We want to add a crop-spraying drone to what our dealers sell: battery powered, four rotors, 10 litres (10 kg) of liquid. The buyers are growers and contractors with small or steep fields where a tractor can't go. Plan on 500 a year. The build cost has to stay under about 2,500 euros without the battery, or the dealer margin is gone. We're a metalworking shop with two fitters for assembly, and we have no way to make or cut carbon laminate.

Dealers already stock the 12-cell pack: 44.4 V, 16 Ah, 118 x 240 x 62 mm, 4.3 kg, anti-spark plug good for 300 A peak. It must change over in the field. They also stock 110-degree flat-fan tips that pass 1 L/min each at 3 bar. With a full tank I want 0.12 hours in the air on no more than 3.8 kW, and lift of at least 1.8 times the loaded weight for gusts. Spray at least 3.5 L/min over a strip 4 m wide from 1.5 m above the crop. The tank should still drain when the drone flies 8 degrees nose down.

Two people lift it out of a van, so keep it under 20 kg with battery and an empty tank. Packed, it has to go through an 850 mm square opening, standing no more than 550 mm high, and one person in gloves must pack it without tools. It lives in spray mist, dust and hose-downs. Pilots will land it badly, so take twice the full weight on one side. The spray tips will catch on crop, so allow 20 N sideways on any of them. Dealers do the repairs, so a broken part should come off with ordinary keys.

---

**What the brief turns into**

1. **Weight and lift.** The frame will be aluminium. In carbon the drone would weigh 16.6 kg with battery; aluminium adds about 1.5 kg, so 18.1 kg dry and 28.1 kg full. Hover needs 28.1 × 9.81 / 4 = 69 N a rotor. I size each rotor for 150 N. Carbon loses because we can't cut it, and the 20 kg limit allows aluminium.

2. **Load cases.** Full thrust is 150 N at the end of each arm. A bad landing is 2 × 276 N on one side, or 276 N a leg. A spray tip takes 20 N sideways.

**Lifting 28 kg on 3.8 kW**

3. **Propellers of 710 mm.** Hover takes about 2.5 N m at 3070 rpm, or 4 × 2.5 × 321 = 3.2 kW at the shafts. That leaves 15% for electrical losses, pump and electronics. Propellers of 560 mm would need 710/560 = 1.27 times the power and miss the limit.

4. **Direct-drive outrunners.** Full thrust needs about 5.3 N m at 4500 rpm. The motor gives 3 N m continuously and 5.5 N m peak. At 120 rpm/V it would reach 5300 rpm unloaded, so no reducer is needed. Two 12 × 24 × 6 mm bearings, 20 mm apart between centres, carry the shaft. The 150 N of lift is about a tenth of one bearing's static rating.

5. **Folding blades.** Each blade pulls an estimated 2.1 kN at full speed. Its 7.2 mm eye on a 10 mm pin sees 2100 / 72 = 29 MPa. Hub and hub plate hold the pin at both ends.

**Getting 1.4 m of rotor span through an 850 mm opening**

6. **Rotors on a 1400 mm diagonal.** Neighbours stand 990 mm apart, with 280 mm between discs. Fixed arms could pass the opening at 720 mm spacing, but the discs would then be 10 mm apart and reach to 154 mm from the centre, over the tank.

7. **Arms fold sideways by 130 degrees, 345 mm from the centre.** The outer arm is 355 + 54 = 409 mm long. Folded down, it would hit the floor, since the arms lie only 362 mm up. Folded up, it would stand 771 mm high. Sideways, the drone packs to about 730 × 705 mm, blades included.

8. **A threaded sleeve locks each fold.** It pulls a flange against the inner half's face nearly all round, so the 4 mm hinge pin only guides the fold. A toggle latch would pull on one side only. The M52 × 3 thread takes 8 N m by hand and clamps with 1.4 kN. Two friction washers hold an unlocked arm where it is put.

9. **Arm tubes 35 × 1.5 mm.** At the root clamp's outer edge the moment is 150 N × 556 mm = 83 N m. With a section modulus of 1268 mm³ that is 66 MPa, against a yield of about 240 MPa for 6061-T6. Fatigue at the tubes' rivet and screw holes has still to be worked out.

10. **Root clamps between two 3 mm plates, 44 mm apart.** A split seat grips each tube. The top plate has a large opening, so boards and plugs are reached without removing the plate.

**Ten litres, a battery and a level drone**

11. **Tank between the legs, battery in a trough on top of it.** The pack slides out forwards under the frame once plug, cord and straps are undone. On the canopy it would block access to the electronics and put 4.3 kg above the rotors. The tank floor falls 10 degrees to a rear sump, so 2 degrees remain at 8 degrees nose down.

12. **No metal in the liquid.** Closed plastic bosses with blind inserts are welded into the tank wall.

13. **Legs 18 × 1.5 mm, leaning 21 degrees to a 500 mm track.** At the socket's mouth 276 N acts on a 110 mm lever: 30 N m on 296 mm³, or 103 MPa.

**Putting the spray down**

14. **One nozzle under each rotor, fans across the track.** Four tips give 4 L/min at 3 bar. A wide boom would need its own folds. Each nozzle hangs on a 13 mm rod, with the hose inside its lower part, where crop can't catch it.

**Power and hoses**

15. **Wiring.** The pack feeds a board with four arm sockets. Leads run inside the arms, with two loose turns to allow for the fold. Each potted speed controller sits in the pod under its motor. The motor circuit has no fuse, since a blown one would drop the drone.

16. **Hoses.** Sump, flow meter, pump, three tees, then 8 mm hose under each arm and 6 mm inside the rod.

**How the pieces are made**

- Centre plates, hub plates, pump plate: laser-cut. Changes cost no tooling.
- Battery plate and guards: laser-cut and bent.
- Seats, tank clamps, lock sleeves: extruded, so the costly outline comes from a cheap die.
- Pod halves and leg sockets: die-cast. At 2,000 of each a year the dies are worth having; every wall needs draft.
- Hinge halves, motor bases, bells, rod holders: turned, then milled or drilled.
- Blades, skid tees, canopy: injection-moulded. The canopy needs crisp facets and an even 2 mm wall. The shallow lower shell is vacuum-formed on a cheaper tool.
- Tank: rotationally moulded, the affordable way to a closed 10 litre body at 500 a year.
- Bought: stators, magnet rings, bearings, controllers, pump, flow meter, nozzles, fittings, battery, avionics, plugs and screws.

**Assembly and service**

1. Build the motors, then the pods and arms; bond and rivet the hinge halves to the tubes.
2. Build the two landing gears.
3. Join bottom plate, lower shell, spacers and lower seats; bolt on the gears; fit board, arms, upper seats and top plate.
4. Slide in the finished tank from the rear and clamp it to the legs.
5. Fit rods, nozzles, hoses, mast, canopy, propellers and battery.

With the canopy off, an arm comes out after all its leads are unplugged (on the rear right arm the satellite antenna's too), its hose freed, two pinch bolts slackened and one locating screw removed. To fold, slip the hose out of its rubber band, unscrew the sleeve and draw it back, turn the blades in and swing the arm.

**Check against the brief**

- 10 litres: estimated at 10.5 litres; to be tested by filling.
- Under 20 kg: 18.1 kg estimated; to be weighed.
- 0.12 h on 3.8 kW: uses 456 of the pack's 710 Wh. The power is to be tested.
- Lift 1.8 times: 600 / 276 = 2.2 by calculation; to be tested. Motor torque has only 4% in hand at full thrust.
- Packed size: met, about 730 × 705 mm for the 850 mm opening, and 481 mm high where 550 is allowed.
- Packing without tools: no step needs one; tightening the sleeve to 8 N m in gloves is to be tested.
- 3.5 L/min: needs 2.3 bar at the tips. The pump gives 5 L/min unrestricted; its flow at that pressure is to be tested.
- 4 m strip: the fans span 0.99 + 2 × 1.5 × tan 55° = 5.3 m; to be tested under downwash.
- Draining at 8 degrees: met but for a few millilitres in front of the outlet; the floor still falls by 2 degrees.
- Landing on one side: with both legs sharing, their tubes hold (103 MPa, yield about 240). On one end of the skid, 552 × 270 / 124 = 1,200 N on the nearer leg would bend it, and 552 N × 128 mm on 227 mm³, or 311 MPa, would bend the skid beyond the tee. So thicker or wider-set legs and a thicker skid have to be worked out. Skid tees, leg sockets, bottom plate, tank clamps and tank bosses are to be tested.
- 20 N on a tip: about 40 MPa at the rod's slot, a sixth of yield, so the rod holds; the nozzle's socket is to be tested.
- Mist, dust and hosing: to be tested.
- Battery: a pack of nominal size fits and slides out forwards. The guides leave only 0.4 mm a side, so their gap must be reset to the widest pack, swelling included. The plug's 300 A peak faces an estimated 280 A, which is to be tested.
- Repairs with ordinary keys: met for bolted units; a damaged tube or hinge half means new tubes and hinge together, since these are bonded, riveted and pinned. I therefore supply dealers with ready-wired arms as spares, which keys alone can change but which cost more. Glued units are changed with their carrier: camera with canopy, avionics with deck, speed controller and pod base with the ready-wired arm, since the controller's leads run through it to their plug.
- 500 a year: the processes suit it; whether two fitters can assemble that many must be timed on the first builds.
- Cost: not costed; parts and assembly must be priced against the 2,500 euros before release. Aluminium for carbon, laser-cut plates and extruded clamps serve it.

Still open:
- The sleeve's clamp resists at most 1.4 kN × 24 mm = 34 N m, and the faces begin to part at about 1.4 kN × 8 mm = 11 N m. Hover puts 24 N m on the joint and full thrust 53, so they part on one side even in hover, and the thread carries the rest. Its fatigue has to be worked out, and wear there needs an endurance test. Only friction keeps the sleeve from unscrewing in flight, and an arm that came unlocked there would bring the drone down. Security against that is missed: before release the sleeve needs a sprung catch that gloved fingers can open, and a shake test. The catch's mounting, its spring and its grip on the sleeve have still to be worked out. It must hold without play, since one flute's turn is 3 / 24 = 0.125 mm of thread, enough to lose the clamp. The model lacks this catch.
- Losing one motor loses the drone. To keep 28 kg from falling on bystanders, the flight controller must hold it inside a field boundary, which must be shown to work before release; how far the boundary must lie from people has to be worked out.
- Pulling the battery plug is the only full isolation. Hands reach it between the front rotors, so the flight controller must block all motors, from plugging in and again after every landing, until the pilot, standing clear, releases them by remote. This must be shown to work before release. Neither this block nor the field boundary is in the model yet.

design.py (build123d, millimetres) builds the pieces and their assembly, and ends with product, the parts list, where each made piece names the folder of its shop programs. Its other words: bodies: what moves as one, the first standing still; joins: how the copies of a body hold; joints: a tree, each at 0 in the pose drawn; stops: copies that meet at the end of a range; cables: drawn only; order: each copy with the way it comes from, and how far; show: about six seconds of the product at work; carries: the load of its use; yearly: how many are made in a year; spec: the ratings, loads, sizes and flows of such a product; drives: what moves each axis; tools: tool points with their payload; balances: it walks, flies, swims or balances; tolerances: datums, sizes and fits that matter, by piece. Part 1 of 4:

FILE: design.py
"""Four-rotor 10 litre crop-spraying drone with sleeve-locked folding arms."""
import math
from functools import cache

from build123d import *


def sin(angle):
    return math.sin(math.radians(angle))


def cos(angle):
    return math.cos(math.radians(angle))


def tan(angle):
    return math.tan(math.radians(angle))


def polar(radius, angle, across=0):
    return radius * cos(angle) - across * sin(angle), radius * sin(angle) + across * cos(angle)


def four(x, y):
    return [(x, y), (-x, y), (-x, -y), (x, -y)]


def circle_of(radius, count, start=0):
    return [polar(radius, start + 360 * k / count) for k in range(count)]


CLEAR = {3: 3.4, 4: 4.5, 5: 5.5, 6: 6.6}
PITCH = {3: 0.5, 4: 0.7, 5: 0.8, 6: 1}
SINK = {4: 8.96}  # ISO 10642 heads
DRILL_POINT = 0.3  # of the diameter
LEAD_IN = 0.7
CUT_BAND, MOULDED_BAND = 0.02, 0.05  # each way, on the faces that set the play of the motor bearings and the blades
CLOCK_D, CLOCK_L, CLOCK_OVER = 2, 8, 0.08  # the spring pins that clock stators, drop rods, mast and dish

# ---- Layout. Heights in the body, arms and pods count from the plane of the arms.
ARM_Z = 362
ARM_ANGLES = (45, 135, 225, 315)  # rear right, rear left, front left, front right
ROTOR_R = 700
FOLD_R = 345
PROP_ANGLES = (88, 127, 72, 8)
SPIN = (1, -1, 1, -1)  # 1: counter-clockwise from above

# ---- Canopy and lower shell
BODY_SIDES = ((0, 141), (45, 150), (70, 149), (90, 138))  # direction and distance of the walls at the rim
BODY_DRAFT = 3
PLATE_T, PLATE_GAP, POST_L = 3, 44, 20  # the centre frame and the posts that carry the canopy
PLATE_Z = PLATE_GAP / 2 + PLATE_T
CANOPY_RIM, CANOPY_WALL, CANOPY_ROUND = -23, 2, 5
CANOPY_TOP = PLATE_Z + POST_L + CANOPY_WALL
CANOPY_BEVEL, CANOPY_BEVEL_W, RIB_TOP = 12, 18, 56
# Facets: a point on the face, the compass direction and the elevation of its normal.
RIB_FACETS = (((70, -92, CANOPY_TOP), 270, 84.5), ((70, 30, RIB_TOP), 0, 90), ((70, 98, CANOPY_TOP), 90, 55), ((48, -90, CANOPY_TOP), 183, 35),
              ((88, -80, CANOPY_TOP), -12, 40), ((112, 62, CANOPY_TOP), 40, 45), ((70, -104, CANOPY_TOP), 270, 0), ((70, 0, 25), 0, -90))
STEP_FACETS = (((0, 44, CANOPY_TOP), 270, 35), ((0, 70, RIB_TOP), 0, 90), ((0, 95, CANOPY_TOP), 90, 50), ((70, 0, 0), 0, 0), ((-70, 0, 0), 180, 0), ((0, 0, 22), 0, -90))
NOTCH_W, NOTCH_TOP, NOTCH_DRAFT = 64, 23, 1
NOTCH_MOUTH = NOTCH_W + 2 * (NOTCH_TOP - CANOPY_RIM) * tan(NOTCH_DRAFT)
SHELL_WALL, SHELL_TOP, SHELL_INSET, SHELL_ROUND, SHELL_NOTCH = 1.5, -12, 3, 3.5, -22.5
TAPE_W, TAPE_T = 3, 2  # the foam tape between shell and canopy
CAMERA_Z, WHIP_Y, WHIP_Z, WHIP_HOLE = 11, -20, 33, 6.5  # the hole takes an SMA socket

# ---- Centre frame
PLATE_INSET, PLATE_CORNER = 7.5, 8
FLOOR_Z = -PLATE_Z - SHELL_WALL
HATCH_SIDES = ((0, 90), (45, 92), (90, 90))
SEAT_R, SEAT_L, SEAT_W, SEAT_GAP, SEAT_CHAMFER = 123, 42, 56, 1.2, 1
SEAT_BOLT_X, SEAT_BOLT_Y, SEAT_THREAD = 13, 22.5, 13
SEAT_PINCH = [(0, SEAT_BOLT_Y), (0, -SEAT_BOLT_Y)]
PINCH_BOLTS = [polar(SEAT_R, a, y) for a in ARM_ANGLES for _, y in SEAT_PINCH]
CLOCK_SCREWS = [polar(SEAT_R, a) for a in ARM_ANGLES]
SEAT_HOLES = [(sx * SEAT_BOLT_X, sy * SEAT_BOLT_Y) for sx in (1, -1) for sy in (1, -1)]
SEAT_BOLTS = [polar(SEAT_R + x, a, y) for a in ARM_ANGLES for x, y in SEAT_HOLES]
SEAL_T, SEAL_GRIP, SEAL_SQUEEZE = 5, 1.2, 0.4
POST_AT = four(50, 108)
OUTER_BOLT, INNER_BOLT = (polar(SEAT_R + x, 45, -SEAT_BOLT_Y) for x in (SEAT_BOLT_X, -SEAT_BOLT_X))  # the two that also hold a leg socket
SIDE_SPACERS = four(OUTER_BOLT[0], 2 * INNER_BOLT[1] - OUTER_BOLT[1])
TOE_BOLTS = four(62, INNER_BOLT[1])  # they hold down the long toes of the leg sockets
SPACER_AT, SPACER_D, SPACER_THREAD = POST_AT + SIDE_SPACERS, 7, 8
LEAD_HOLES, SIDE_HOLES, GROMMET_HOLE = [(-26, -120), (26, -120)], [(-100, 0), (100, 0)], 12
LEAD_D, ARM_LEAD_D, PUMP_LEAD_D, MAST_LEAD_D, SIGNAL_D = 7.2, 4.2, 4, 3, 2.4  # the first two are 7 and 12 AWG silicone
SIDE_BORES = [(-2, 1, PUMP_LEAD_D), (2.4, 1.4, SIGNAL_D), (0.8, -2.6, SIGNAL_D)]  # for the leads of pump, flow meter and camera
BOARD_SIDES, BOARD_T, BOARD_AT, BOARD_LIFT = ((0, 56), (45, 54), (90, 56)), 2, four(50, 18), 12
BOARD_Z = -PLATE_GAP / 2 + BOARD_LIFT
SOCKET_R, XT90_PITCH, XT90_HOLE, LEAD_HOLE = 34, 10.9, 3.8, 6.2  # pins of the XT90 arm sockets, and the battery leads
BATTERY_PADS, PUMP_PAD, MODULE_PAD = [(-15, 0), (15, 0)], (-12, 47), (12, 47)
DECK_L, DECK_W, DECK_T, DECK_CORNER = 112, 58, 2, 6
DECK_Z = BOARD_Z + BOARD_T + POST_L

# ---- Arms. The hinge pieces lie along z, with the joint face at 0 and the fold toward +y.
TUBE_D, TUBE_WALL = 35, 1.5
BUNG_AT, BUNG_T, BUNG_GRIP, LOOM_D = SEAT_R - SEAT_L / 2 + 1, 4, 0.6, 10  # the rubber bung in the arm's root, and the braided sleeve round the leads
BUNG_BORES = [(-XT90_PITCH / 2, -3, ARM_LEAD_D), (XT90_PITCH / 2, -3, ARM_LEAD_D), (0, 6, SIGNAL_D)]  # across and up: plus, minus and signal
FOLD_ANGLE = 130
SOCKET_D, SOCKET_BORE, SOCKET_FLOOR, BASE_L, ARM_L, WIRE_BORE = 42, 35.1, 20, 62, 74, 24
LOCK_D, LOCK_PITCH, LOCK_L, LOCK_MINOR = 52, 3, 17, 48.8  # M52 x 3
FLANGE_D, FLANGE_L = 48.5, 10
PIN_Y, PIN_BACK, PIN_D, PIN_L = 18, 5, 4, 26
PIN_OVER, PIN_SEAT, PIN_PLAY = 0.005, 3.98, 0.05  # the m6 dowel is tight in the fork and runs in the tongue
TONGUE_T, TONGUE_R, FORK_W, FORK_DEPTH, FORK_FROM, FORK_LEAD = 13.6, 4.7, 16, 16, 6, 1
DRAG_D, DRAG_BORE, DRAG_T = 9, 4.2, 1.5  # a friction washer on each cheek of the tongue, squeezed by a fifth
WIRE_MOUTH = [(WIRE_BORE + 2.4, 0), (WIRE_BORE + 0.8, 0.8), (WIRE_BORE, 2.4)]  # flared where the leads bend over it
BASE_RIVETS, ARM_RIVETS, RIVET_ANGLE, RIVET_SUNK, TIP_HOLE = (-52, -42), (52, 62), 135, 0.3, 3.1
RIVET_D, RIVET_HOLE, RIVET_HEAD = 3.2, 3.3, 6
GROOVE_D, GROOVE_Z, GROOVE_W, CORD = 39, 14.5, 2.8, 2  # the O-ring under the sleeve
SLEEVE_END, SLEEVE_D, FLUTE_D, FLUTES, FLUTE_R, SLEEVE_TURNS = 36, 60, 57, 24, 2.2, 11
SLEEVE_RING, SLEEVE_STEP, SLEEVE_TAIL = 54, 29, 48
HINGE_BASE_OUT = [(SOCKET_D - 1.6, -BASE_L), (SOCKET_D, -BASE_L + 0.8), (SOCKET_D, -LOCK_L - 5), (LOCK_D, -LOCK_L), (LOCK_D, -2), (LOCK_D - 4, 0)]
HINGE_BASE_IN = [(SOCKET_BORE + 1, -BASE_L), (SOCKET_BORE, -BASE_L + 0.5), (SOCKET_BORE, -SOCKET_FLOOR), (WIRE_BORE + 6, -SOCKET_FLOOR), (WIRE_BORE, -SOCKET_FLOOR + 3),
                 *[(d, -z) for d, z in reversed(WIRE_MOUTH)]]
HINGE_ARM_OUT = [(FLANGE_D, -2 * PIN_BACK), (FLANGE_D, FLANGE_L), (SOCKET_D, FLANGE_L), (SOCKET_D, ARM_L - 0.8), (SOCKET_D - 1.6, ARM_L)]
HINGE_ARM_IN = [(WIRE_MOUTH[0][0], -2 * PIN_BACK), *WIRE_MOUTH, (WIRE_BORE, SOCKET_FLOOR - 3), (WIRE_BORE + 6, SOCKET_FLOOR), (SOCKET_BORE, SOCKET_FLOOR),
                (SOCKET_BORE, ARM_L - 0.5), (SOCKET_BORE + 1, ARM_L)]
SLEEVE_OUT = [(FLUTE_D - 2, -LOCK_L), (FLUTE_D - 0.4, -LOCK_L + 0.8), (FLUTE_D - 0.4, -LOCK_L + 7), (SLEEVE_D + 1, -LOCK_L + 9.2), (SLEEVE_D + 1, 20),
              (SLEEVE_RING, 23), (SLEEVE_RING, SLEEVE_STEP - 1), (SLEEVE_RING - 2, SLEEVE_STEP), (SLEEVE_TAIL, SLEEVE_STEP), (SLEEVE_TAIL, SLEEVE_END - 1), (SLEEVE_TAIL - 2, SLEEVE_END)]
SLEEVE_IN = [(LOCK_D + 1, -LOCK_L), (LOCK_D, -LOCK_L + 0.5), (LOCK_D, 2), (LOCK_MINOR, 2), (LOCK_MINOR, FLANGE_L), (SOCKET_D + 1.4, FLANGE_L), (SOCKET_D + 0.4, FLANGE_L + 0.5), (SOCKET_D + 0.4, SLEEVE_END)]
BAND_AT, BAND_W, BAND_T, BAND_GRIP = 6, 7, 2, 3
HOSE_D, SUCTION_D = 8, 12
BAND_EYE = SLEEVE_D / 2 + BAND_T + HOSE_D / 2 + 0.2
TIE_R, TIE_W, TIE_EYE = FOLD_R + ARM_L + 6, 5, 26

# ---- Pods, about the rotor's axis with +x outboard
POD_D, POD_DEPTH, POD_DECK, POD_WALL, POD_DRAFT, POD_ROUND = 84, 25, 7, 2.3, 2.5, 4
NECK_END, NECK_D, TUBE_END, CHANNEL_D = -102, 41, -58, 32
EAR_W, EAR_BASE_T, EAR_TOP_T, CLAMP_GAP = 29.5, 6, 6, 1.2
SEAM_T, SEAM_W = 1.5, 3.2  # the gasket between the halves
CLAMP_SCREWS = [(x, y) for x in (-93, -80) for y in (24.6, -24.6)]
PEG_X, PEG_D, PEG_H = -70, 4, 1.5
RIM_SCREWS, RIM_BOSS_D = [(26, 18), (26, -18)], 7.5
POD_PAD_D, POD_PAD_Z, POD_CEILING = 38, -19.5, 4
LAMP_X, LAMP_Z, LAMP_D, LAMP_HOLE = -55, -21, 26, 6
PHASE_AT, PHASE_HOLE, PHASE_D, DRAIN_AT = polar(32.5, 130), 9, 3, (-8, -30)
PHASE_BORES = [(x, y, PHASE_D) for x, y in circle_of(2.1, 3, 270)]
ESC_X, ESC_L, ESC_W, ESC_H = -6.5, 52, 38, 16  # the speed controller
PHASE_PLUG_AT, PHASE_PLUG_W, PHASE_PLUG_H, PHASE_PLUG_L, PHASE_NOSE, PHASE_PITCH = (-5, 27, -2.5), 16, 7, 11, 6, 4.5
GUARD_T, GUARD_X, GUARD_Y, GUARD_WING, GUARD_BEND, GUARD_TOP = 4, 50, 19, 20, 40, 40
GUARD_RAIL, GUARD_POST, GUARD_NECK, GUARD_FOOT = 7, 7, 15, (20.5, 32, 24)
GUARD_BOTTOM = -POD_DEPTH + GUARD_T + 1
INNER_TUBE_L = FOLD_R - SOCKET_FLOOR - (SEAT_R - SEAT_L / 2)
OUTER_TUBE_L = ROTOR_R + TUBE_END - FOLD_R - SOCKET_FLOOR

# ---- Motors
MOTOR_D, RING_Z, RING_TOP, RING_BORE, MAGNETS = 84, 9, 37, 81, 42
STATOR_D, STATOR_BORE, STATOR_Z, STATOR_H, SLOTS = 76, 50, 13, 18, 36
BEARING_BORE, BEARING_D, BEARING_W, BEARING_SEAT = 12, 24, 6, 23.99  # 6901-2RS, in an M7 seat
PILOT_D, BASE_FOOT, BASE_TOP = 28, POD_DECK - 2, STATOR_Z + STATOR_H
MOTOR_SCREWS, MOTOR_THREAD, BASE_VENTS, BASE_VENT_D = circle_of(19, 4, 45), 7, circle_of(18.5, 4), 9
VENT_DEPTH, KEY_ANGLE, KEY_DEPTH = 19, 30, 1.5  # the holes that lighten the base are blind from below, and hold no water
BELL_Z, BELL_TOP, BELL_VENTS, BELL_VENT_D = 35, 43, circle_of(29, 10, 18), 12
SPIGOT_Z, SPIGOT_D = BASE_TOP + 1, RING_BORE + 0.06
SHAFT_D, SHAFT_PRESS, HEAD_D, HEAD_H, END_T, END_THREAD = 12, 12.03, 16, 4, 2, 10
SHAFT_FOOT = BASE_FOOT + 0.8  # short of the lower ring's face, so that the end washer bears on the ring
MOTOR_BASE_OUT = [(PILOT_D - 1, BASE_FOOT), (PILOT_D - 0.06, BASE_FOOT + 0.5), (PILOT_D - 0.06, POD_DECK), (STATOR_BORE + 3, POD_DECK), (STATOR_BORE + 3, STATOR_Z),
                  (STATOR_BORE - 0.06, STATOR_Z), (STATOR_BORE - 0.06, BASE_TOP - 0.5), (STATOR_BORE - 1, BASE_TOP)]
MOTOR_BASE_IN = [(BEARING_D + 0.6, BASE_FOOT), (BEARING_SEAT, BASE_FOOT + 0.3), (BEARING_SEAT, BASE_FOOT + BEARING_W), (21, BASE_FOOT + BEARING_W),
                 (21, BASE_TOP - BEARING_W), (BEARING_SEAT, BASE_TOP - BEARING_W), (BEARING_SEAT, BASE_TOP - 0.3), (BEARING_D + 0.6, BASE_TOP)]
BELL_OUT = [(RING_BORE - 0.6, SPIGOT_Z), (SPIGOT_D, SPIGOT_Z + 0.5), (SPIGOT_D, RING_TOP), (MOTOR_D, RING_TOP), (MOTOR_D, RING_TOP + 1), (MOTOR_D - 6, BELL_TOP - 2), (40, BELL_TOP)]
BELL_IN = [(STATOR_D, SPIGOT_Z), (STATOR_D, BELL_Z), (BEARING_BORE, BELL_Z), (BEARING_BORE, BELL_TOP - 0.5), (BEARING_BORE + 1, BELL_TOP)]
SHAFT_OUT = [(SHAFT_D - 1, SHAFT_FOOT), (SHAFT_D, SHAFT_FOOT + 0.5), (SHAFT_D, BELL_Z), (SHAFT_PRESS, BELL_Z + 0.5), (SHAFT_PRESS, BELL_TOP),
             (HEAD_D - 0.06, BELL_TOP), (HEAD_D - 0.06, BELL_TOP + HEAD_H - 0.5), (HEAD_D - 1, BELL_TOP + HEAD_H)]
RACE_SPACER_L, RACE_SPACER_D, RACE_SPACER_BORE = BASE_TOP - BASE_FOOT - 2 * BEARING_W, 15, 12.1

# ---- Propellers, 28 inch
PROP_R, PIVOT_R = 355, 34
HUB_BOSS_R, HUB_END_R, HUB_FLOOR, HUB_GAP, HUB_PLATE_T = 19, 13, 7, 10, 3
HUB_SCREWS = circle_of(13.5, 4, 45)
# A blade pulls 2.1 kN at full thrust: 29 MPa on its eye, and 60 MPa of bending in the plain pin, which hub and plate hold at both ends
PIVOT_D, PIVOT_PRESS, PIVOT_HEAD_D, PIVOT_HEAD_H, PIVOT_SPIGOT, PIVOT_THREAD = 10, 0.04, 13, 2, 8, 9
PIVOT_SHOULDER, PIVOT_TOP = HUB_FLOOR + HUB_GAP, HUB_FLOOR + HUB_GAP + HUB_PLATE_T - 0.3
PIVOT_OUT = [(PIVOT_HEAD_D, 0), (PIVOT_HEAD_D, PIVOT_HEAD_H), (PIVOT_D + PIVOT_PRESS, PIVOT_HEAD_H), (PIVOT_D + PIVOT_PRESS, HUB_FLOOR - 0.5), (PIVOT_D - 0.04, HUB_FLOOR),
             (PIVOT_D - 0.04, PIVOT_SHOULDER - 0.3), (PIVOT_D - 0.6, PIVOT_SHOULDER), (PIVOT_SPIGOT - 0.03, PIVOT_SHOULDER), (PIVOT_SPIGOT - 0.03, PIVOT_TOP - 0.4), (PIVOT_SPIGOT - 0.8, PIVOT_TOP)]
WASHER_T, WAVE_T, WAVE_BORE, WAVE_GAP = 1, 0.5, 10.5, 0.8  # a DIN 137 wave washer presses each eye between two nylon washers, with room for the nylon to swell
ROOT_R, ROOT_L, ROOT_T, ROOT_HOLE, EYE_D, EYE_T = 13, 21, 4.2, 10.2, 20, HUB_GAP - 2 * WASHER_T - WAVE_GAP
BLADE_Z = BELL_TOP + HUB_FLOOR + WASHER_T + EYE_T / 2
BLADE_SWING = 180 - math.degrees(math.asin((HUB_BOSS_R + ROOT_R) / PIVOT_R))
# From the pivot: distance, leading edge, trailing edge, pitch angle, camber in percent of the chord, thickness, thickness of the trailing edge, rise
BLADE_ROWS = [(14, 11.5, -11.5, 0, 0, 3.8, 2.8, 0), (26, 12.5, -13.5, 3, 0, 4, 2.6, 0), (44, 16, -21, 12, 3, 4.3, 1.5, 0), (66, 21, -31, 17, 5, 4.4, 1, 0),
              (92, 24, -36, 17, 5, 4.4, 0.8, 0.3), (124, 24, -36, 15.5, 5, 4.2, 0.8, 1), (160, 23, -33, 13.5, 5, 3.8, 0.8, 2), (198, 21, -29, 12, 5, 3.4, 0.8, 3),
              (236, 18, -24, 11, 5, 2.9, 0.8, 4), (270, 14, -20, 9.5, 5, 2.4, 0.8, 5), (298, 9, -15, 8.5, 4.5, 2, 0.8, 6), (PROP_R - PIVOT_R, 2, -9, 8, 3, 1.5, 0.8, 7)]

# ---- Drop rods and nozzles, about the rotor's axis
ROD_D, ROD_BORE, ROD_TOP, ROD_FOOT, NOZZLE_SOCKET, NOZZLE_GRIP = 13, 8, -56, -211, 12, 10  # the nozzle body takes a 12 mm tube
HOLDER_FOOT, HOLDER_FLANGE, HOLDER_PILOT, HOLDER_SCREWS, HOLDER_COUNTERBORE = -82, 3, 8, circle_of(14, 3, 60), 6
HOLDER_D = 17
HOLDER_OUT = [(HOLDER_D - 1, HOLDER_FOOT), (HOLDER_D, HOLDER_FOOT + 0.5), (HOLDER_D, -POD_DEPTH - 15), (POD_PAD_D, -POD_DEPTH - 4), (POD_PAD_D, -POD_DEPTH), (HOLDER_PILOT - 0.1, -POD_DEPTH),
              (HOLDER_PILOT - 0.1, -POD_DEPTH + 1.5), (HOLDER_PILOT - 1.1, -POD_DEPTH + 2)]
HOLDER_BORE = ROD_D + 0.1
ROD_OUT = [(NOZZLE_SOCKET - 1.4, ROD_FOOT), (NOZZLE_SOCKET - 0.1, ROD_FOOT + LEAD_IN), (NOZZLE_SOCKET - 0.1, ROD_FOOT + NOZZLE_GRIP + 0.5), (ROD_D, ROD_FOOT + NOZZLE_GRIP + 1), (ROD_D, ROD_TOP)]
DROP_HOSE_D, INLET_Z, INLET_L, INLET_W, INLET_DEPTH, UNION_AT, UNION_SLOPE = 6, -103, 22, 6.6, 5, (-33, 0, -81), 40
NOZZLE_PAD, NOZZLE_SCREW_Z, NOZZLE_BORE = 9, ROD_FOOT + 6, 4
NOZZLE_Z, CAP_Z, TIP_Z = -231, -248, -266

# ---- Mast, on the rear right arm
MAST_R, MAST_D, MAST_FOOT, MAST_TOP, MAST_STUD = 255, 7, 28, 99, 7.5
MAST_PLAY, DISH_BORE, DISH_BOSS = 0.2, 5, 9
MAST_CLAMP_W, MAST_CLAMP_T, MAST_BOSS_W, MAST_LUG, MAST_LUG_T, MAST_SLIT = 12, 2.5, 12, -28, 3.5, 3
DISH_D, DISH_H, DISH_LEAD, DISH_LEAD_D, PUCK_D, PUCK_H = 36, 8, (-10, 0), 4, 54, 12
MAST_END = [(MAST_D, 0), (DISH_BORE - 0.05, 0), (DISH_BORE - 0.05, MAST_STUD - 0.5), (DISH_BORE - 1, MAST_STUD)]
MAST_OUT = [(MAST_D - 1, TUBE_D / 2), (MAST_D, TUBE_D / 2 + 0.5)] + [(d, MAST_TOP + z) for d, z in MAST_END]
MAST_SOCKET = MAST_D + 0.1
DISH_OUT = [(DISH_BOSS - 1, 0), (DISH_BOSS, 0.5), (DISH_BOSS, DISH_H - 4), (14, DISH_H - 2), (DISH_D, DISH_H - 2), (DISH_D, DISH_H)]

# ---- Landing gear. Along a leg, heights count from the skid's axis.
SKID_X, SKID_L, SKID_D, SKID_WALL, FOAM_D, FOAM_L = 250, 416, 16, 1.5, 26, 126
SKID_Z, FOAM_BORE = FOAM_D / 2, SKID_D - 0.5
LEG_D, LEG_WALL, LEG_LEAN, LEG_L, LEG_FOOT, LEG_PLAY = 18, 1.5, 21, 331, 8.1, 0.1
CUP_FOOT_D, CUP_FOOT_H = 9, 2  # four feet of the leg socket pass through the lower shell
LEG_Y, CUP_Z = INNER_BOLT[1], -PLATE_Z - CUP_FOOT_H
LEG_SPAN = (ARM_Z + CUP_Z - SKID_Z) / cos(LEG_LEAN)
LEG_TOP_X = SKID_X - LEG_SPAN * sin(LEG_LEAN)
TEE_L, TEE_D, TEE_BRANCH_D, TEE_H, TEE_BOLT_Z, TEE_PAD_D, TEE_PAD = 36, 23.2, 22.8, 36, 25, 10, 11.9
TEE_BOLT_Y, TEE_BOLT_HOLE, TEE_WELL_D, TEE_WELL_Z = 11, 4.3, 17.2, 4
CUP_D, CUP_L, CUP_BOLT, CUP_FLANGE_T, CUP_EAR_R, CUP_TOE, CUP_DRAFT, CUP_VENT = 28, 38, 24, 6, 6.5, 7, 1.5, 15  # the leg socket
CUP_HOLES = [(x - LEG_TOP_X, y - LEG_Y) for x, y in (OUTER_BOLT, INNER_BOLT, SIDE_SPACERS[0], TOE_BOLTS[0])]
CUP_RIB_Y, CUP_RIB_T, CUP_RIB_H = 8, 4, 14
CUP_SUNK, CUP_WASHER_T = 1.5, 0.5
CLAMP_AT, CLAMP_W, CLAMP_T, CLAMP_LUG_T, CLAMP_SLIT, CLAMP_REACH, CLAMP_SCREW = 232, 20, 3, 3.5, 2.5, 27, 20

# ---- Tank, in the product's frame
TANK_WALL, TANK_ROUND, TANK_DECK, TANK_TOP, TANK_FRONT, TANK_REAR, TROUGH_W, TROUGH_ROUND = 4, 14, 245, 262, -165, 225, 82, 6
TANK_CHIN, FLOOR_FALL, SUMP_Z, SUMP_REAR = 132, 10, 92, 104  # the floor falls to the sump by more than the drone pitches while it sprays
# Closed HDPE bosses are spin-welded into the wall, each with a blind insert moulded in: the weld seals and bears, and no metal meets the liquid
BOSS_SIZE, BOSS_FLANGE, BOSS_FLOOR = {4: (14, 20), 6: (20, 28)}, 2.5, 3  # diameters of spigot and flange, by the thread
INSERT_SIZE, INSERT_FLANGE, INSERT_WAIST = {4: (9, 10), 6: (13, 14)}, BOSS_FLANGE + 0.5, 2  # diameter and length
TANK_SIDE = LEG_D / 2 + CLAMP_T + INSERT_FLANGE  # from the leg's axis
TANK_FACETS = (((0, 0, TANK_TOP), 0, 90), ((0, 0, SUMP_Z), 0, -90), ((SKID_X - TANK_SIDE / cos(LEG_LEAN), 0, SKID_Z), 0, LEG_LEAN), ((72, 0, 113), 0, -45),
               ((135, 0, 255), 0, 55), ((0, TANK_FRONT, 0), 270, 0), ((56, TANK_FRONT, 0), 312, 0), ((0, TANK_FRONT, TANK_CHIN), 270, FLOOR_FALL - 90), ((0, TANK_FRONT, 225), 270, 50),
               ((105, -100, 240), 312, 58), ((0, TANK_REAR, 0), 90, 0), ((66, TANK_REAR, 0), 45, 0), ((0, SUMP_REAR, SUMP_Z), 90, -61))
FILLER_Y, FILLER_HOLE, FILLER_BORE, FILLER_D, FILLER_PITCH, FILLER_H = 160, 70, 60, 76, 4, 27
FILLER_OUT = [(FILLER_HOLE - 1.2, -TANK_WALL), (FILLER_HOLE - 0.2, -TANK_WALL + 0.5), (FILLER_HOLE - 0.2, 0), (88, 0), (88, 4), (FILLER_D - 5, 4), (FILLER_D - 5, 11),
              (FILLER_D, 13.5), (FILLER_D, FILLER_H - 2.5), (FILLER_D - 5, FILLER_H)]
STRAINER_LIP, STRAINER_SEAT, STRAINER_SUNK, GASKET_T = 1.5, 64, 2, 2
CAP_D, CAP_FOOT, CAP_CEILING, CAP_T, CAP_RIBS, VENT_HOLE = 85, 11, FILLER_H + 0.8 * GASKET_T, 3, 18, 10
CAP_OUT = [(CAP_D - 1, CAP_FOOT), (CAP_D, CAP_FOOT + 0.5), (CAP_D, CAP_CEILING + CAP_T - 2), (CAP_D - 4, CAP_CEILING + CAP_T)]
CAP_IN = [(FILLER_D + 2, CAP_FOOT), (FILLER_D, CAP_FOOT + 1), (FILLER_D, CAP_CEILING), (VENT_HOLE, CAP_CEILING), (VENT_HOLE, CAP_CEILING + CAP_T)]
CAP_FLUTE_D, CAP_FLUTE_DEPTH = 8, 1.5
OUTLET_Y, OUTLET_HOLE, OUTLET_DROP = 81, 16, 15
EYE_X, EYE_Y, EYE_RING, EYE_WIRE, EYE_COLLAR = 112, -8, 11, 3, 3
TRAY_T, TRAY_W, TRAY_L, TRAY_Y, TRAY_SCREWS = 2, 150, 228, -16, four(68, 56)
LIP_W, LIP_H, TAB_W, TAB_Y, LIP_PLAY = 80, 14, 24, 84, 0.4  # the stop and the guides of the battery
TRAY_Z = TANK_DECK + INSERT_FLANGE
BATTERY_W, BATTERY_L, BATTERY_H, BATTERY_Y, STRAP_W, STRAP_T, STRAP_AT = 118, 240, 62, -20, 20, 1.2, (-30, 30)
BATTERY_COVER = 28
PAD_W, PAD_L, PAD_T, PAD_X = 10, 200, 2, 51
BUFFER_L, BUFFER_W = 20, 8
BATTERY_Z = TRAY_Z + TRAY_T + PAD_T
PUMP_PLATE_T, PUMP_PLATE_W, PUMP_PLATE_L, PUMP_Y, PUMP_PLATE_SCREWS, PUMP_SCREWS = 4, 76, 108, -10, four(30, 45), four(32, 17)

# ---- Pump, fittings, plugs and antennas
PUMP_AXIS, PORT_X, PORT_Y, PORT_Z = -27, 36, -52, -31
UNION_L, UNION_GRIP, FITTING_D, COLLET_L, TEE_REACH = 31, 12, 14, 5, 17
OUTLET_REACH, OUTLET_TURN, METER_L, METER_STEM, STEM_GRIP = 26, 14, 56, 46, 12
PLUG_L, PLUG_LEAD, PLUG_PIN_D, PLUG_PITCH = 37, 4.2, 8, 12
WHIP_OUT = 32
XT_W, XT_H, XT_L, XT_PLUG_L = 21, 10.4, 25, 16


# ---- Sketches and bodies that several pieces share
BASE = (Align.CENTER, Align.CENTER, Align.MIN)
HANG = (Align.CENTER, Align.CENTER, Align.MAX)


def half_section(outside, inside=None):
    """The half section of a round piece about z, from rows of (diameter, height)."""
    inside = inside or [(0, outside[0][1]), (0, outside[-1][1])]
    with BuildSketch(Plane.XZ) as section:
        Polygon(*[(d / 2, z) for d, z in [*outside, *reversed(inside)]], align=None)
    return section.sketch


def turned(outside, inside=None):
    with BuildPart() as piece:
        revolve(half_section(outside, inside), Axis.Z)
    return piece.part


def all_round(sides):
    """The sides of one quarter, mirrored into all four."""
    return sorted({(a % 360, d) for angle, d in sides for a in (angle, 180 - angle, 180 + angle, -angle)})


def corners(sides, inset=0):
    sides = [(a, d - inset) for a, d in all_round(sides)]
    return [((d * sin(b) - e * sin(a)) / sin(b - a), (e * cos(a) - d * cos(b)) / sin(b - a)) for (a, d), (b, e) in zip(sides, sides[1:] + sides[:1])]


def both_sides(facets):
    return [*facets, *[((-x, y, z), 180 - a, e) for (x, y, z), a, e in facets if x]]


def faceted(facets, inset):
    """The block that lies inset inside all the facets."""
    with BuildPart() as block:
        Box(900, 900, 900)
        for point, angle, elevation in facets:
            normal = Vector(*polar(cos(elevation), angle), sin(elevation))
            split(bisect_by=Plane(Vector(point) - normal * inset, z_dir=normal), keep=Keep.BOTTOM)
    return block.part


def rounded(core, radius):
    with BuildPart() as body:
        add(core)
        offset(amount=radius, kind=Kind.ARC)
    return body.part


def hull_of(circles):
    """The outline that a band would take round circles (x, y, radius), given counter-clockwise."""
    with BuildSketch() as outline:
        touch = []
        for (x, y, r), (u, v, s) in zip(circles, circles[1:] + circles[:1]):
            out = math.degrees(math.atan2(v - y, u - x) - math.acos((r - s) / math.hypot(u - x, v - y)))
            touch += [(x + r * cos(out), y + r * sin(out)), (u + s * cos(out), v + s * sin(out))]
        Polygon(*touch, align=None)
        for x, y, r in circles:
            with Locations((x, y)):
                Circle(r)
    return outline.sketch


def blind_hole(d, depth, thread=0, thread_depth=0):
    """What a drill, and a tap after it, take out below z = 0."""
    mouth = [(thread, -thread_depth), (thread, 0)] if thread else []
    with BuildPart() as hole:
        revolve(half_section([(0.01, -depth - DRILL_POINT * d), (d, -depth), (d, -thread_depth), *mouth]), Axis.Z)
    return hole.part


def tapped_hole(thread, depth):
    return blind_hole(thread - PITCH[thread], depth + 2 * PITCH[thread], thread, depth)


def sunk_hole(d, head, depth):
    """A hole below z = 0, countersunk for a head that ends there."""
    return turned([(d, -depth), (d, (d - head) / 2), (head + 4, 2)])


def lead_in(d):
    """The chamfer at the mouth of a bore that goes down from z = 0."""
    return turned([(d - 2 * LEAD_IN, -2 * LEAD_IN), (d + 2 * LEAD_IN, 0)])


def facing(angle, radius, z):
    """A place on a round piece's side, with its z pointing out."""
    return Plane((*polar(radius, angle), z), z_dir=(*polar(1, angle), 0)).location


def clock_hole():
    """What the drill takes out for a spring pin."""
    return Pos(0, 0, 1) * blind_hole(CLOCK_D, CLOCK_L + 1.5)


# ---- Body
def body_walls(z, inset, lean):
    return [((*polar(d - inset, a), z), a, lean) for a, d in all_round(BODY_SIDES)]


@cache
def canopy_form(inset):
    """The canopy as a solid, inset from its outer skin; it runs on below the rim."""
    shoulder = (CANOPY_TOP - CANOPY_RIM) * tan(BODY_DRAFT) + CANOPY_BEVEL_W
    dome = [*body_walls(CANOPY_RIM, 0, BODY_DRAFT), *body_walls(CANOPY_TOP, shoulder, 90 - CANOPY_BEVEL), ((0, 0, CANOPY_TOP), 0, 90), ((0, 0, CANOPY_RIM - 20), 0, -90)]
    with BuildPart() as form:
        for facets in (dome, STEP_FACETS, RIB_FACETS, both_sides(RIB_FACETS)[len(RIB_FACETS):]):
            add(rounded(faceted(facets, CANOPY_ROUND), CANOPY_ROUND - inset))
    return form.part


def wall_plane(angle, along, z):
    """A plane on the canopy's outer skin, facing out."""
    normal = Vector(*polar(cos(BODY_DRAFT), angle), sin(BODY_DRAFT))
    reach = dict(all_round(BODY_SIDES))[angle] - (z - CANOPY_RIM) * tan(BODY_DRAFT)
    return Plane((*polar(reach, angle, along), z), x_dir=(*polar(1, angle + 90), 0), z_dir=normal)


WHIP_PLANES = [wall_plane(0, WHIP_Y, WHIP_Z), wall_plane(180, -WHIP_Y, WHIP_Z)]
NOTCH_R = dict(BODY_SIDES)[45]


@cache
def canopy_moulding():
    with BuildPart() as canopy:
        add(canopy_form(0))
        add(canopy_form(CANOPY_WALL), mode=Mode.SUBTRACT)
        split(bisect_by=Plane.XY.offset(CANOPY_RIM), keep=Keep.TOP)
        with BuildSketch(Plane.XY.offset(NOTCH_TOP)):
            with PolarLocations(NOTCH_R, 4, 45):
                Rectangle(20, NOTCH_W)
        extrude(amount=CANOPY_RIM - NOTCH_TOP - 1, taper=-NOTCH_DRAFT, mode=Mode.SUBTRACT)
        with Locations(*POST_AT):
            Hole(CLEAR[3] / 2)
    return canopy.part


def make_canopy():
    with BuildPart() as canopy:
        add(canopy_moulding())
        with Locations(*WHIP_PLANES):
            Cylinder(WHIP_HOLE / 2, 8, mode=Mode.SUBTRACT)
    return canopy.part


@cache
def shell_form(inset):
    tray = [*body_walls(SHELL_TOP, SHELL_INSET, -BODY_DRAFT), ((0, 0, FLOOR_Z), 0, -90), ((0, 0, SHELL_TOP + 20), 0, 90)]
    return rounded(faceted(tray, SHELL_ROUND), SHELL_ROUND - inset)


FLOOR_HOLES = {CLEAR[3]: SPACER_AT + BOARD_AT, CLEAR[4]: SEAT_BOLTS + TOE_BOLTS, GROMMET_HOLE: LEAD_HOLES + SIDE_HOLES}
SHELL_HOLES = {CLEAR[3]: POST_AT + BOARD_AT, GROMMET_HOLE: SEAT_BOLTS + TOE_BOLTS + SIDE_SPACERS + LEAD_HOLES + SIDE_HOLES}  # the frame's bolts clamp no plastic
TOP_HOLES = {CLEAR[3]: SPACER_AT, CLEAR[4]: SEAT_BOLTS, 9.5: PINCH_BOLTS + CLOCK_SCREWS}


def make_lower_shell():
    with BuildPart() as shell:
        add(shell_form(0))
        add(shell_form(SHELL_WALL), mode=Mode.SUBTRACT)
        split(bisect_by=Plane.XY.offset(SHELL_TOP), keep=Keep.BOTTOM)
        with Locations((0, 0, SHELL_NOTCH)), PolarLocations(NOTCH_R, 4, 45):
            Box(20, NOTCH_MOUTH, 30, align=BASE, mode=Mode.SUBTRACT)
        for d, places in SHELL_HOLES.items():
            with Locations(*places):
                Hole(d / 2)
    return shell.part


def plate_outline(sides, inset, corner):
    with BuildSketch() as outline:
        Polygon(*corners(sides, inset), align=None)
        fillet(outline.vertices(), corner)
    return outline.sketch


def make_bottom_plate():
    with BuildPart() as plate:
        extrude(plate_outline(BODY_SIDES, PLATE_INSET, PLATE_CORNER), PLATE_T)
        for d, places in FLOOR_HOLES.items():
            with Locations(*places):
                Hole(d / 2)
    return plate.part


def make_top_plate():
    with BuildPart() as plate:
        extrude(plate_outline(BODY_SIDES, PLATE_INSET, PLATE_CORNER), PLATE_T)
        extrude(plate_outline(HATCH_SIDES, 0, 2 * PLATE_CORNER), PLATE_T, mode=Mode.SUBTRACT)
        for d, places in TOP_HOLES.items():
            with Locations(*places):
                Hole(d / 2)
    return plate.part


def make_deck():
    with BuildPart() as deck:
        with BuildSketch():
            RectangleRounded(DECK_L, DECK_W, DECK_CORNER)
        extrude(amount=DECK_T)
        with Locations(*BOARD_AT):
            Hole(CLEAR[3] / 2)
    return deck.part


def make_power_board():
    with BuildPart() as board:
        with BuildSketch():
            Polygon(*corners(BOARD_SIDES), align=None)
            with Locations(*BOARD_AT):
                Circle(1.6, mode=Mode.SUBTRACT)
            with Locations(*BATTERY_PADS):
                Circle(LEAD_HOLE / 2, mode=Mode.SUBTRACT)
            with Locations(*[polar(SOCKET_R, a, side * XT90_PITCH / 2) for a in ARM_ANGLES for side in (1, -1)]):
                Circle(XT90_HOLE / 2, mode=Mode.SUBTRACT)
        extrude(amount=BOARD_T)
    return board.part


def seat_section(bore=TUBE_D):
    with BuildSketch() as section:
        with Locations((0, -SEAT_GAP / 2)):
            Rectangle(SEAT_W, (PLATE_GAP - SEAT_GAP) / 2, align=(Align.CENTER, Align.MAX))
        chamfer(section.vertices(), SEAT_CHAMFER)
        Circle(bore / 2, mode=Mode.SUBTRACT)
    return section.sketch


def seat_half(pinch_d):
    """One half of the clamp round an arm's root, tapped at its corners for a centre plate."""
    with BuildPart() as seat:
        extrude(Plane.YZ * seat_section(), SEAT_L / 2, both=True)
        with Locations((0, 0, -PLATE_GAP / 2)), Locations(*SEAT_HOLES), Locations(Rot(180, 0, 0)):
            add(tapped_hole(4, SEAT_THREAD), mode=Mode.SUBTRACT)
        with Locations(*SEAT_PINCH):
            Hole(pinch_d / 2)
    return seat.part


def make_lower_seat():
    return seat_half(5)


def make_upper_seat():
    """The tip of its middle screw clocks the tube. With that screw out and the clamp slack, the arm pulls out of the frame."""
    with BuildPart() as seat:
        add(seat_half(CLEAR[5]))
        Hole(1.5)
    return seat.part


def make_spacer():
    with BuildPart() as spacer:
        revolve(half_section([(SPACER_D - 0.8, 0), (SPACER_D, 0.4), (SPACER_D, PLATE_GAP - 0.4), (SPACER_D - 0.8, PLATE_GAP)]), Axis.Z)
        with Locations(Pos(0, 0, PLATE_GAP), Rot(180, 0, 0)):
            add(tapped_hole(3, SPACER_THREAD), mode=Mode.SUBTRACT)
    return spacer.part


def make_root_seal():
    """It fills the notch of the canopy and the lower shell; +x points down."""
    top, foot = (-NOTCH_TOP - SEAL_SQUEEZE, NOTCH_W / 2 + SEAL_SQUEEZE), (SEAL_SQUEEZE - SHELL_NOTCH, NOTCH_MOUTH / 2 + SEAL_SQUEEZE)
    with BuildPart() as seal:
        with BuildSketch():
            Polygon(top, (top[0], -top[1]), (foot[0], -foot[1]), foot, align=None)
            Circle((TUBE_D - SEAL_GRIP) / 2, mode=Mode.SUBTRACT)
        extrude(amount=SEAL_T)
    return seal.part


def make_tube_bung():
    """It shuts the arm's tube off from the bay of the power board; +x points down."""
    with BuildPart() as bung:
        with BuildSketch():
            Circle(TUBE_D / 2 - TUBE_WALL + BUNG_GRIP / 2)
            for across, up, d in BUNG_BORES:
                with Locations((-up, across)):
                    Circle(d / 2, mode=Mode.SUBTRACT)
        extrude(amount=BUNG_T)
    return bung.part


# ---- Arms
def rivet_places(heights):
    return [facing(RIVET_ANGLE, SOCKET_D / 2 - RIVET_SUNK, z) for z in heights]


INNER_TUBE_RIVETS = [INNER_TUBE_L + SOCKET_FLOOR + z for z in BASE_RIVETS]
OUTER_TUBE_RIVETS = [z - SOCKET_FLOOR for z in ARM_RIVETS]
TUBE_PEG_Z = OUTER_TUBE_L + PEG_X - TUBE_END


def arm_tube(length, rivets, peg_side, peg_z, peg_d):
    with BuildPart() as tube:
        Cylinder(TUBE_D / 2, length, align=BASE)
        Hole(TUBE_D / 2 - TUBE_WALL)
        with Locations(*rivet_places(rivets)):
            Hole(RIVET_HOLE / 2, 8)
        with Locations(Plane((peg_side * TUBE_D / 2, 0, peg_z), z_dir=(peg_side, 0, 0))):
            Hole(peg_d / 2, 4)
    return tube.part


def make_inner_tube():
    with BuildPart() as tube:
        add(arm_tube(INNER_TUBE_L, INNER_TUBE_RIVETS, -1, SEAT_L / 2, TIP_HOLE))
        chamfer(tube.faces().sort_by(Axis.Z)[0].outer_wire().edges(), LEAD_IN)
    return tube.part


def make_outer_tube():
    return arm_tube(OUTER_TUBE_L, OUTER_TUBE_RIVETS, 1, TUBE_PEG_Z, PEG_D + 0.4)


def make_hinge_base():
    """The threaded half: a fork, rounded about the pin, whose flat stops the fold."""
    with BuildPart() as base:
        revolve(half_section(HINGE_BASE_OUT, HINGE_BASE_IN), Axis.Z)
        with BuildSketch(Plane.YZ):
            with Locations((PIN_Y, 1)):
                Rectangle(12, 30, align=(Align.MIN, Align.MAX))
            with Locations((PIN_Y, -PIN_BACK)):
                Circle(PIN_BACK, mode=Mode.SUBTRACT)
                Rectangle(PIN_BACK, 30, align=(Align.MIN, Align.MAX), mode=Mode.SUBTRACT)
        extrude(amount=LOCK_D, both=True, mode=Mode.SUBTRACT)
        with BuildSketch(Plane.XZ.offset(-FORK_FROM)):
            Rectangle(FORK_W, FORK_DEPTH, align=(Align.CENTER, Align.MAX))
            Trapezoid(FORK_W + 2 * FORK_LEAD, FORK_LEAD, 45, rotation=180, align=(Align.CENTER, Align.MIN))
        extrude(amount=-LOCK_D, mode=Mode.SUBTRACT)
        with Locations(Plane.YZ * Pos(PIN_Y, -PIN_BACK)):
            Hole(PIN_SEAT / 2)
        with Locations(*rivet_places(BASE_RIVETS)):
            add(sunk_hole(RIVET_HOLE, RIVET_HEAD, 5), mode=Mode.SUBTRACT)
    return base.part


def bevel_y(z):
    """The bevel of the outer half, which lies on the fork's flat when the arm is folded."""
    return PIN_Y + (PIN_BACK - (z + PIN_BACK) * sin(FOLD_ANGLE)) / cos(FOLD_ANGLE)


def make_hinge_arm():
    """The flanged half, with the tongue that swings in the fork."""
    edge, neck = LOCK_D / 2, PIN_Y - TONGUE_R
    with BuildPart() as arm:
        revolve(half_section(HINGE_ARM_OUT, HINGE_ARM_IN), Axis.Z)
        with BuildSketch(Plane.YZ):
            Polygon((-edge, 0), (-edge, -12), (bevel_y(FLANGE_L), -12), (bevel_y(FLANGE_L), FLANGE_L), (bevel_y(0), 0), align=None)
            with Locations((PIN_Y + TONGUE_R + PIN_BACK, FLANGE_L - PIN_BACK)):
                Circle(PIN_BACK)
        extrude(amount=edge, both=True, mode=Mode.SUBTRACT)
        with BuildSketch(Plane.YZ):
            with BuildLine():
                ThreePointArc((neck, -PIN_BACK), (PIN_Y, -PIN_BACK - TONGUE_R), (PIN_Y + TONGUE_R, -PIN_BACK))
                Polyline((PIN_Y + TONGUE_R, -PIN_BACK), (PIN_Y + TONGUE_R, FLANGE_L - 3), (neck, FLANGE_L - 3), (neck, -PIN_BACK))
            make_face()
        extrude(amount=TONGUE_T / 2, both=True)
        with BuildSketch(Plane.YZ):
            with Locations((neck, 0)):
                Rectangle(PIN_BACK, PIN_BACK, align=Align.MAX)
            with Locations((neck - PIN_BACK, -PIN_BACK)):
                Circle(PIN_BACK, mode=Mode.SUBTRACT)
        extrude(amount=TONGUE_T / 2, both=True)
        revolve(half_section(HINGE_ARM_IN), Axis.Z, mode=Mode.SUBTRACT)
        with Locations((0, 0, GROOVE_Z - GROOVE_W / 2)):
            add(ring(SOCKET_D + 1, GROOVE_D, GROOVE_W), mode=Mode.SUBTRACT)
        with Locations(Plane.YZ * Pos(PIN_Y, -PIN_BACK)):
            Hole((PIN_D + PIN_PLAY) / 2)
        with Locations(*rivet_places(ARM_RIVETS)):
            add(sunk_hole(RIVET_HOLE, RIVET_HEAD, 5), mode=Mode.SUBTRACT)
    return arm.part


def sleeve_section():
    with BuildSketch() as section:
        Circle(SLEEVE_D / 2)
        with PolarLocations(FLUTE_D / 2 + FLUTE_R, FLUTES):
            Circle(FLUTE_R, mode=Mode.SUBTRACT)
    return section.sketch


def make_lock_sleeve():
    """A union nut. Both threads are hard anodised and greased, so that 8 N m by hand clamps the joint with 1.4 kN; the O-ring keeps it from shaking loose."""
    with BuildPart() as sleeve:
        revolve(half_section(SLEEVE_OUT, SLEEVE_IN), Axis.Z)
        extrude(sleeve_section(), SLEEVE_END + 1, both=True, mode=Mode.INTERSECT)
    return sleeve.part


def make_hose_band():
    """The hose is slipped out of the eye before the sleeve is turned."""
    with BuildPart() as band:
        with BuildSketch():
            Circle(SLEEVE_D / 2 + BAND_T)
            with Locations((BAND_EYE, 0)):
                Circle(HOSE_D / 2 + 0.2 + BAND_T + 0.4)
                Circle(HOSE_D / 2 + 0.1, mode=Mode.SUBTRACT)
                Rectangle(HOSE_D, 2, align=(Align.MIN, Align.CENTER), mode=Mode.SUBTRACT)
            Circle((SLEEVE_D - BAND_GRIP) / 2, mode=Mode.SUBTRACT)
        extrude(amount=BAND_W / 2, both=True)
    return band.part


# ---- Pods
def neck_body(rows):
    """A body of revolution about the arm's axis, from rows of (diameter, x)."""
    with BuildPart() as neck:
        revolve(Rot(0, 90, 0) * half_section(rows), Axis.X)
    return neck.part


def ear_block(height, way):
    """The plan of the clamp's ears, drawn from the parting with draft."""
    with BuildPart() as block:
        with BuildSketch() as plan:
            Polygon((NECK_END, -EAR_W), (TUBE_END, -EAR_W), (-15, -37), (-15, 37), (TUBE_END, EAR_W), (NECK_END, EAR_W), align=None)
            chamfer(plan.vertices().group_by(Axis.X)[0], 3)
        extrude(amount=height, dir=(0, 0, way), taper=POD_DRAFT)
    return block.part


def pod_cup(depth, inset, corner):
    """The round part of a pod's half, from the parting to depth, inset from the skin."""
    r = POD_D / 2 - inset
    with BuildPart() as cup:
        with BuildSketch(Plane.XZ) as section:
            Polygon((0, 0), (r, 0), (r - abs(depth) * tan(POD_DRAFT), depth), (0, depth), align=None)
            fillet([v for v in section.vertices() if v.X > 1 and abs(v.Y) > 1], corner)
        revolve(axis=Axis.Z)
    return cup.part


def draft_post(d, height):
    with BuildPart() as post:
        Cone(d / 2 + height * tan(POD_DRAFT) / 2, d / 2, height, align=BASE)
    return post.part


SADDLE = [(TUBE_D, NECK_END - 1), (TUBE_D, TUBE_END), (CHANNEL_D, TUBE_END + 1.5)]


@cache
def pod_base_form():
    with BuildPart() as form:
        add(neck_body([(NECK_D, NECK_END - 1), (NECK_D, -25)]))
        add(ear_block(POD_DEPTH, -1), mode=Mode.INTERSECT)
        add(ear_block(EAR_BASE_T, -1))
        add(pod_cup(-POD_DEPTH, 0, POD_ROUND))
        with Locations((LAMP_X, 0, LAMP_Z)):
            Cone(LAMP_D / 2 - 3, LAMP_D / 2 + 1, 10, align=BASE)
    return form.part

@cache
def pod_base_casting():
    floor = -POD_DEPTH + POD_WALL
    with BuildPart() as casting:
        add(pod_base_form())
        add(pod_cup(floor, POD_WALL, POD_ROUND - POD_WALL), mode=Mode.SUBTRACT)
        add(neck_body([*SADDLE, (CHANNEL_D, -30)]), mode=Mode.SUBTRACT)
        with Locations((0, 0, floor)):
            Cone(POD_PAD_D / 2 + 1, POD_PAD_D / 2, POD_PAD_Z - floor, align=BASE)
            with Locations(*RIM_SCREWS):
                add(draft_post(RIM_BOSS_D, -floor))
        with Locations((PEG_X, 0, -TUBE_D / 2 - 1)):
            Cone(PEG_D / 2 + 0.1, PEG_D / 2 - 0.2, PEG_H + 1, align=BASE)
    return casting.part


POD_BASE_HOLES = {CLEAR[3]: [*RIM_SCREWS, DRAIN_AT], HOLDER_PILOT: [(0, 0)], LAMP_HOLE: [(LAMP_X, 0)]}
POD_BASE_TAPS = {4: CLAMP_SCREWS, 3: HOLDER_SCREWS}


def make_pod_base():
    with BuildPart() as pod:
        add(pod_base_casting())
        for d, places in {**POD_BASE_HOLES, **POD_BASE_TAPS}.items():
            with Locations(*places):
                Hole(d / 2)
    return pod.part


@cache
def pod_top_form():
    with BuildPart() as form:
        add(neck_body([(NECK_D, NECK_END - 1), (NECK_D, -50), (10, -41)]))
        add(ear_block(POD_DEPTH, 1), mode=Mode.INTERSECT)
        add(ear_block(EAR_TOP_T, 1))
        add(pod_cup(POD_DECK, 0, 1.5))
    return form.part


@cache
def pod_top_casting():
    with BuildPart() as casting:
        add(pod_top_form())
        add(pod_cup(POD_CEILING, POD_WALL, 1), mode=Mode.SUBTRACT)
        add(neck_body([*SADDLE, (CHANNEL_D, -52), (4, -44)]), mode=Mode.SUBTRACT)
        with Locations(Pos(0, 0, POD_CEILING)), Locations(*RIM_SCREWS), Locations(Rot(180, 0, 0)):
            add(draft_post(RIM_BOSS_D, POD_CEILING))
        split(bisect_by=Plane.XY.offset(CLAMP_GAP), keep=Keep.TOP)
    return casting.part


POD_TOP_HOLES = {CLEAR[4]: CLAMP_SCREWS + MOTOR_SCREWS, PHASE_HOLE: [PHASE_AT]}


def make_pod_top():
    with BuildPart() as pod:
        add(pod_top_casting())
        for d, places in {**POD_TOP_HOLES, 3: RIM_SCREWS, PILOT_D: [(0, 0)]}.items():
            with Locations(*places):
                Hole(d / 2)
    return pod.part


def make_pod_gasket():
    """It runs round the rim and out along both ears, beside the tube."""
    with BuildPart() as gasket:
        with BuildSketch():
            Circle(POD_D / 2)
            Rectangle(-NECK_END, TUBE_D + 2 * SEAM_W, align=(Align.MAX, Align.CENTER))
            Circle(POD_D / 2 - SEAM_W, mode=Mode.SUBTRACT)
            Rectangle(-NECK_END, TUBE_D, align=(Align.MAX, Align.CENTER), mode=Mode.SUBTRACT)
            for x, y in RIM_SCREWS:
                with Locations(Pos(x, y) * Rot(0, 0, math.degrees(math.atan2(y, x)))):
                    Circle(5)
                    Rectangle(9, 10, align=(Align.MIN, Align.CENTER))
                    Circle(CLEAR[3] / 2, mode=Mode.SUBTRACT)
        extrude(amount=SEAM_T)
    return gasket.part


def make_guard():
    """Three posts between two rails, wrapped round the outboard side of the motor."""
    t, z0, (toe, heel, half) = GUARD_T, GUARD_BOTTOM, GUARD_FOOT
    centre, flat = (GUARD_X - t, GUARD_Y), GUARD_Y + GUARD_WING - GUARD_POST
    wing = Plane((*centre, 0)).rotated((0, 0, GUARD_BEND))
    with BuildPart() as guard:
        with Locations((GUARD_X, 0, z0)):
            Box(t, GUARD_Y, GUARD_TOP - z0, align=Align.MIN)
        with BuildSketch(Plane.XZ.offset(-GUARD_Y)):
            with Locations((GUARD_X, z0)):
                Rectangle(t, GUARD_TOP - z0, align=Align.MIN)
        revolve(axis=Axis((*centre, 0), (0, 0, 1)), revolution_arc=GUARD_BEND)
        with Locations(wing * Pos(t, 0, z0)):
            Box(t, GUARD_WING, GUARD_TOP - z0, align=Align.MIN)
        with Locations((GUARD_X - 10, GUARD_POST / 2, z0 + GUARD_RAIL)):
            Box(20, GUARD_Y + 3 - GUARD_POST / 2, GUARD_TOP - z0 - 2 * GUARD_RAIL, align=Align.MIN, mode=Mode.SUBTRACT)
        with Locations(wing * Pos(0, -t, z0 + GUARD_RAIL)):
            Box(10, flat - GUARD_Y + t, GUARD_TOP - z0 - 2 * GUARD_RAIL, align=Align.MIN, mode=Mode.SUBTRACT)
        with BuildSketch(Plane.XZ):
            with Locations((GUARD_X - t, t - POD_DEPTH)):
                Circle(2 * t)
                Circle(t, mode=Mode.SUBTRACT)
                Rectangle(2 * t, 2 * t, align=(Align.MIN, Align.MAX), mode=Mode.INTERSECT)
            with Locations((GUARD_X, t - POD_DEPTH)):
                Rectangle(t, z0 - t + POD_DEPTH, align=Align.MIN)
        extrude(amount=-GUARD_NECK)
        with BuildSketch(Plane.XY.offset(-POD_DEPTH - t)):
            Polygon((toe, 0), (GUARD_X - t, 0), (GUARD_X - t, GUARD_NECK), (heel + 8, GUARD_NECK), (heel, half), (toe, half), align=None)
            with Locations(RIM_SCREWS[0]):
                Circle(CLEAR[3] / 2, mode=Mode.SUBTRACT)
        extrude(amount=t)
        mirror(about=Plane.XZ)
    return guard.part


# ---- Motors and propellers
STATOR_PIN = facing(KEY_ANGLE, STATOR_BORE / 2 + KEY_DEPTH - 0.2, STATOR_Z + 3)


def make_motor_base():
    with BuildPart() as base:
        revolve(half_section(MOTOR_BASE_OUT, MOTOR_BASE_IN), Axis.Z)
        with Locations((0, 0, POD_DECK)):
            with Locations(*BASE_VENTS), Locations(Rot(180, 0, 0)):
                add(blind_hole(BASE_VENT_D, VENT_DEPTH), mode=Mode.SUBTRACT)
            with Locations(*MOTOR_SCREWS), Locations(Rot(180, 0, 0)):
                add(tapped_hole(4, MOTOR_THREAD + 2), mode=Mode.SUBTRACT)
        with Locations(STATOR_PIN):
            add(clock_hole(), mode=Mode.SUBTRACT)
    return base.part


def make_bell():
    """The magnet ring is pressed on its spigot with retaining compound; bell, ring and shaft are then balanced as one."""
    with BuildPart() as bell:
        revolve(half_section(BELL_OUT, BELL_IN), Axis.Z)
        with Locations(*BELL_VENTS):
            Hole(BELL_VENT_D / 2)
        with Locations(*HUB_SCREWS):
            Hole(2)
    return bell.part


def make_motor_shaft():
    """Its head takes the lift from the bell; no torque passes through it or its end screw."""
    with BuildPart() as shaft:
        revolve(half_section(SHAFT_OUT), Axis.Z)
        with Locations(Pos(0, 0, SHAFT_FOOT) * Rot(180, 0, 0)):
            add(tapped_hole(5, END_THREAD), mode=Mode.SUBTRACT)
    return shaft.part


def ring(d, bore, height):
    with BuildPart() as piece:
        Cylinder(d / 2, height, align=BASE)
        Hole(bore / 2)
    return piece.part


def make_race_spacer():
    return ring(RACE_SPACER_D, RACE_SPACER_BORE, RACE_SPACER_L)


def make_bell_spacer():
    return ring(RACE_SPACER_D, RACE_SPACER_BORE, BELL_Z - BASE_TOP)


def make_end_washer():
    return ring(RACE_SPACER_D, CLEAR[5], END_T)


PIVOTS = [(PIVOT_R, 0), (-PIVOT_R, 0)]


def hub_outline():
    return hull_of([(PIVOT_R, 0, HUB_END_R), (0, 0, HUB_BOSS_R + 1), (-PIVOT_R, 0, HUB_END_R), (0, 0, HUB_BOSS_R + 1)])


def make_prop_hub():
    with BuildPart() as hub:
        extrude(hub_outline(), HUB_FLOOR)
        Cylinder(HUB_BOSS_R, HUB_FLOOR + HUB_GAP, align=BASE)
        Hole(HEAD_D / 2)
        with Locations(*HUB_SCREWS):
            Hole(CLEAR[4] / 2)
        with Locations(*PIVOTS), Locations(Rot(180, 0, 0)):
            CounterBoreHole(PIVOT_D / 2, PIVOT_HEAD_D / 2 + 0.5, PIVOT_HEAD_H)
    return hub.part


def make_hub_plate():
    with BuildPart() as plate:
        extrude(hub_outline(), HUB_PLATE_T)
        Hole(6)
        with Locations(*HUB_SCREWS):
            Hole(CLEAR[4] / 2)
        with Locations(*PIVOTS):
            Hole(PIVOT_SPIGOT / 2)
    return plate.part


def make_pivot_pin():
    """Its screw clamps the hub plate on the shoulder, and takes none of the blade's pull."""
    with BuildPart() as pin:
        revolve(half_section(PIVOT_OUT), Axis.Z)
        with Locations((0, 0, PIVOT_TOP)):
            add(tapped_hole(5, PIVOT_THREAD), mode=Mode.SUBTRACT)
    return pin.part


def mean_line(row, u):
    """The point of a blade's camber line at the share u of the chord."""
    _, lead, trail, pitch, camber, _, _, rise = row
    y = lead + (trail - lead) * u
    return y, rise + y * tan(pitch) + 4 * u * (1 - u) * (lead - trail) * camber / 100


def airfoil(row):
    """From the trailing edge over the back, round the nose and along the hollow underside."""
    x, *_, thick, tail, _ = row
    points = []
    for angle in range(180, -181, -18):
        u = sin(angle / 2) ** 2
        y, z = mean_line(row, u)
        points.append((y, z + sin(angle / 2) * (1.3 * (1 - u) * (thick - 0.58 * tail) + tail / 2)))
    with BuildSketch(Plane.YZ.offset(x)) as section:
        with BuildLine():
            Spline(*points)
            Line(points[-1], points[0])
        make_face()
    return section.sketch
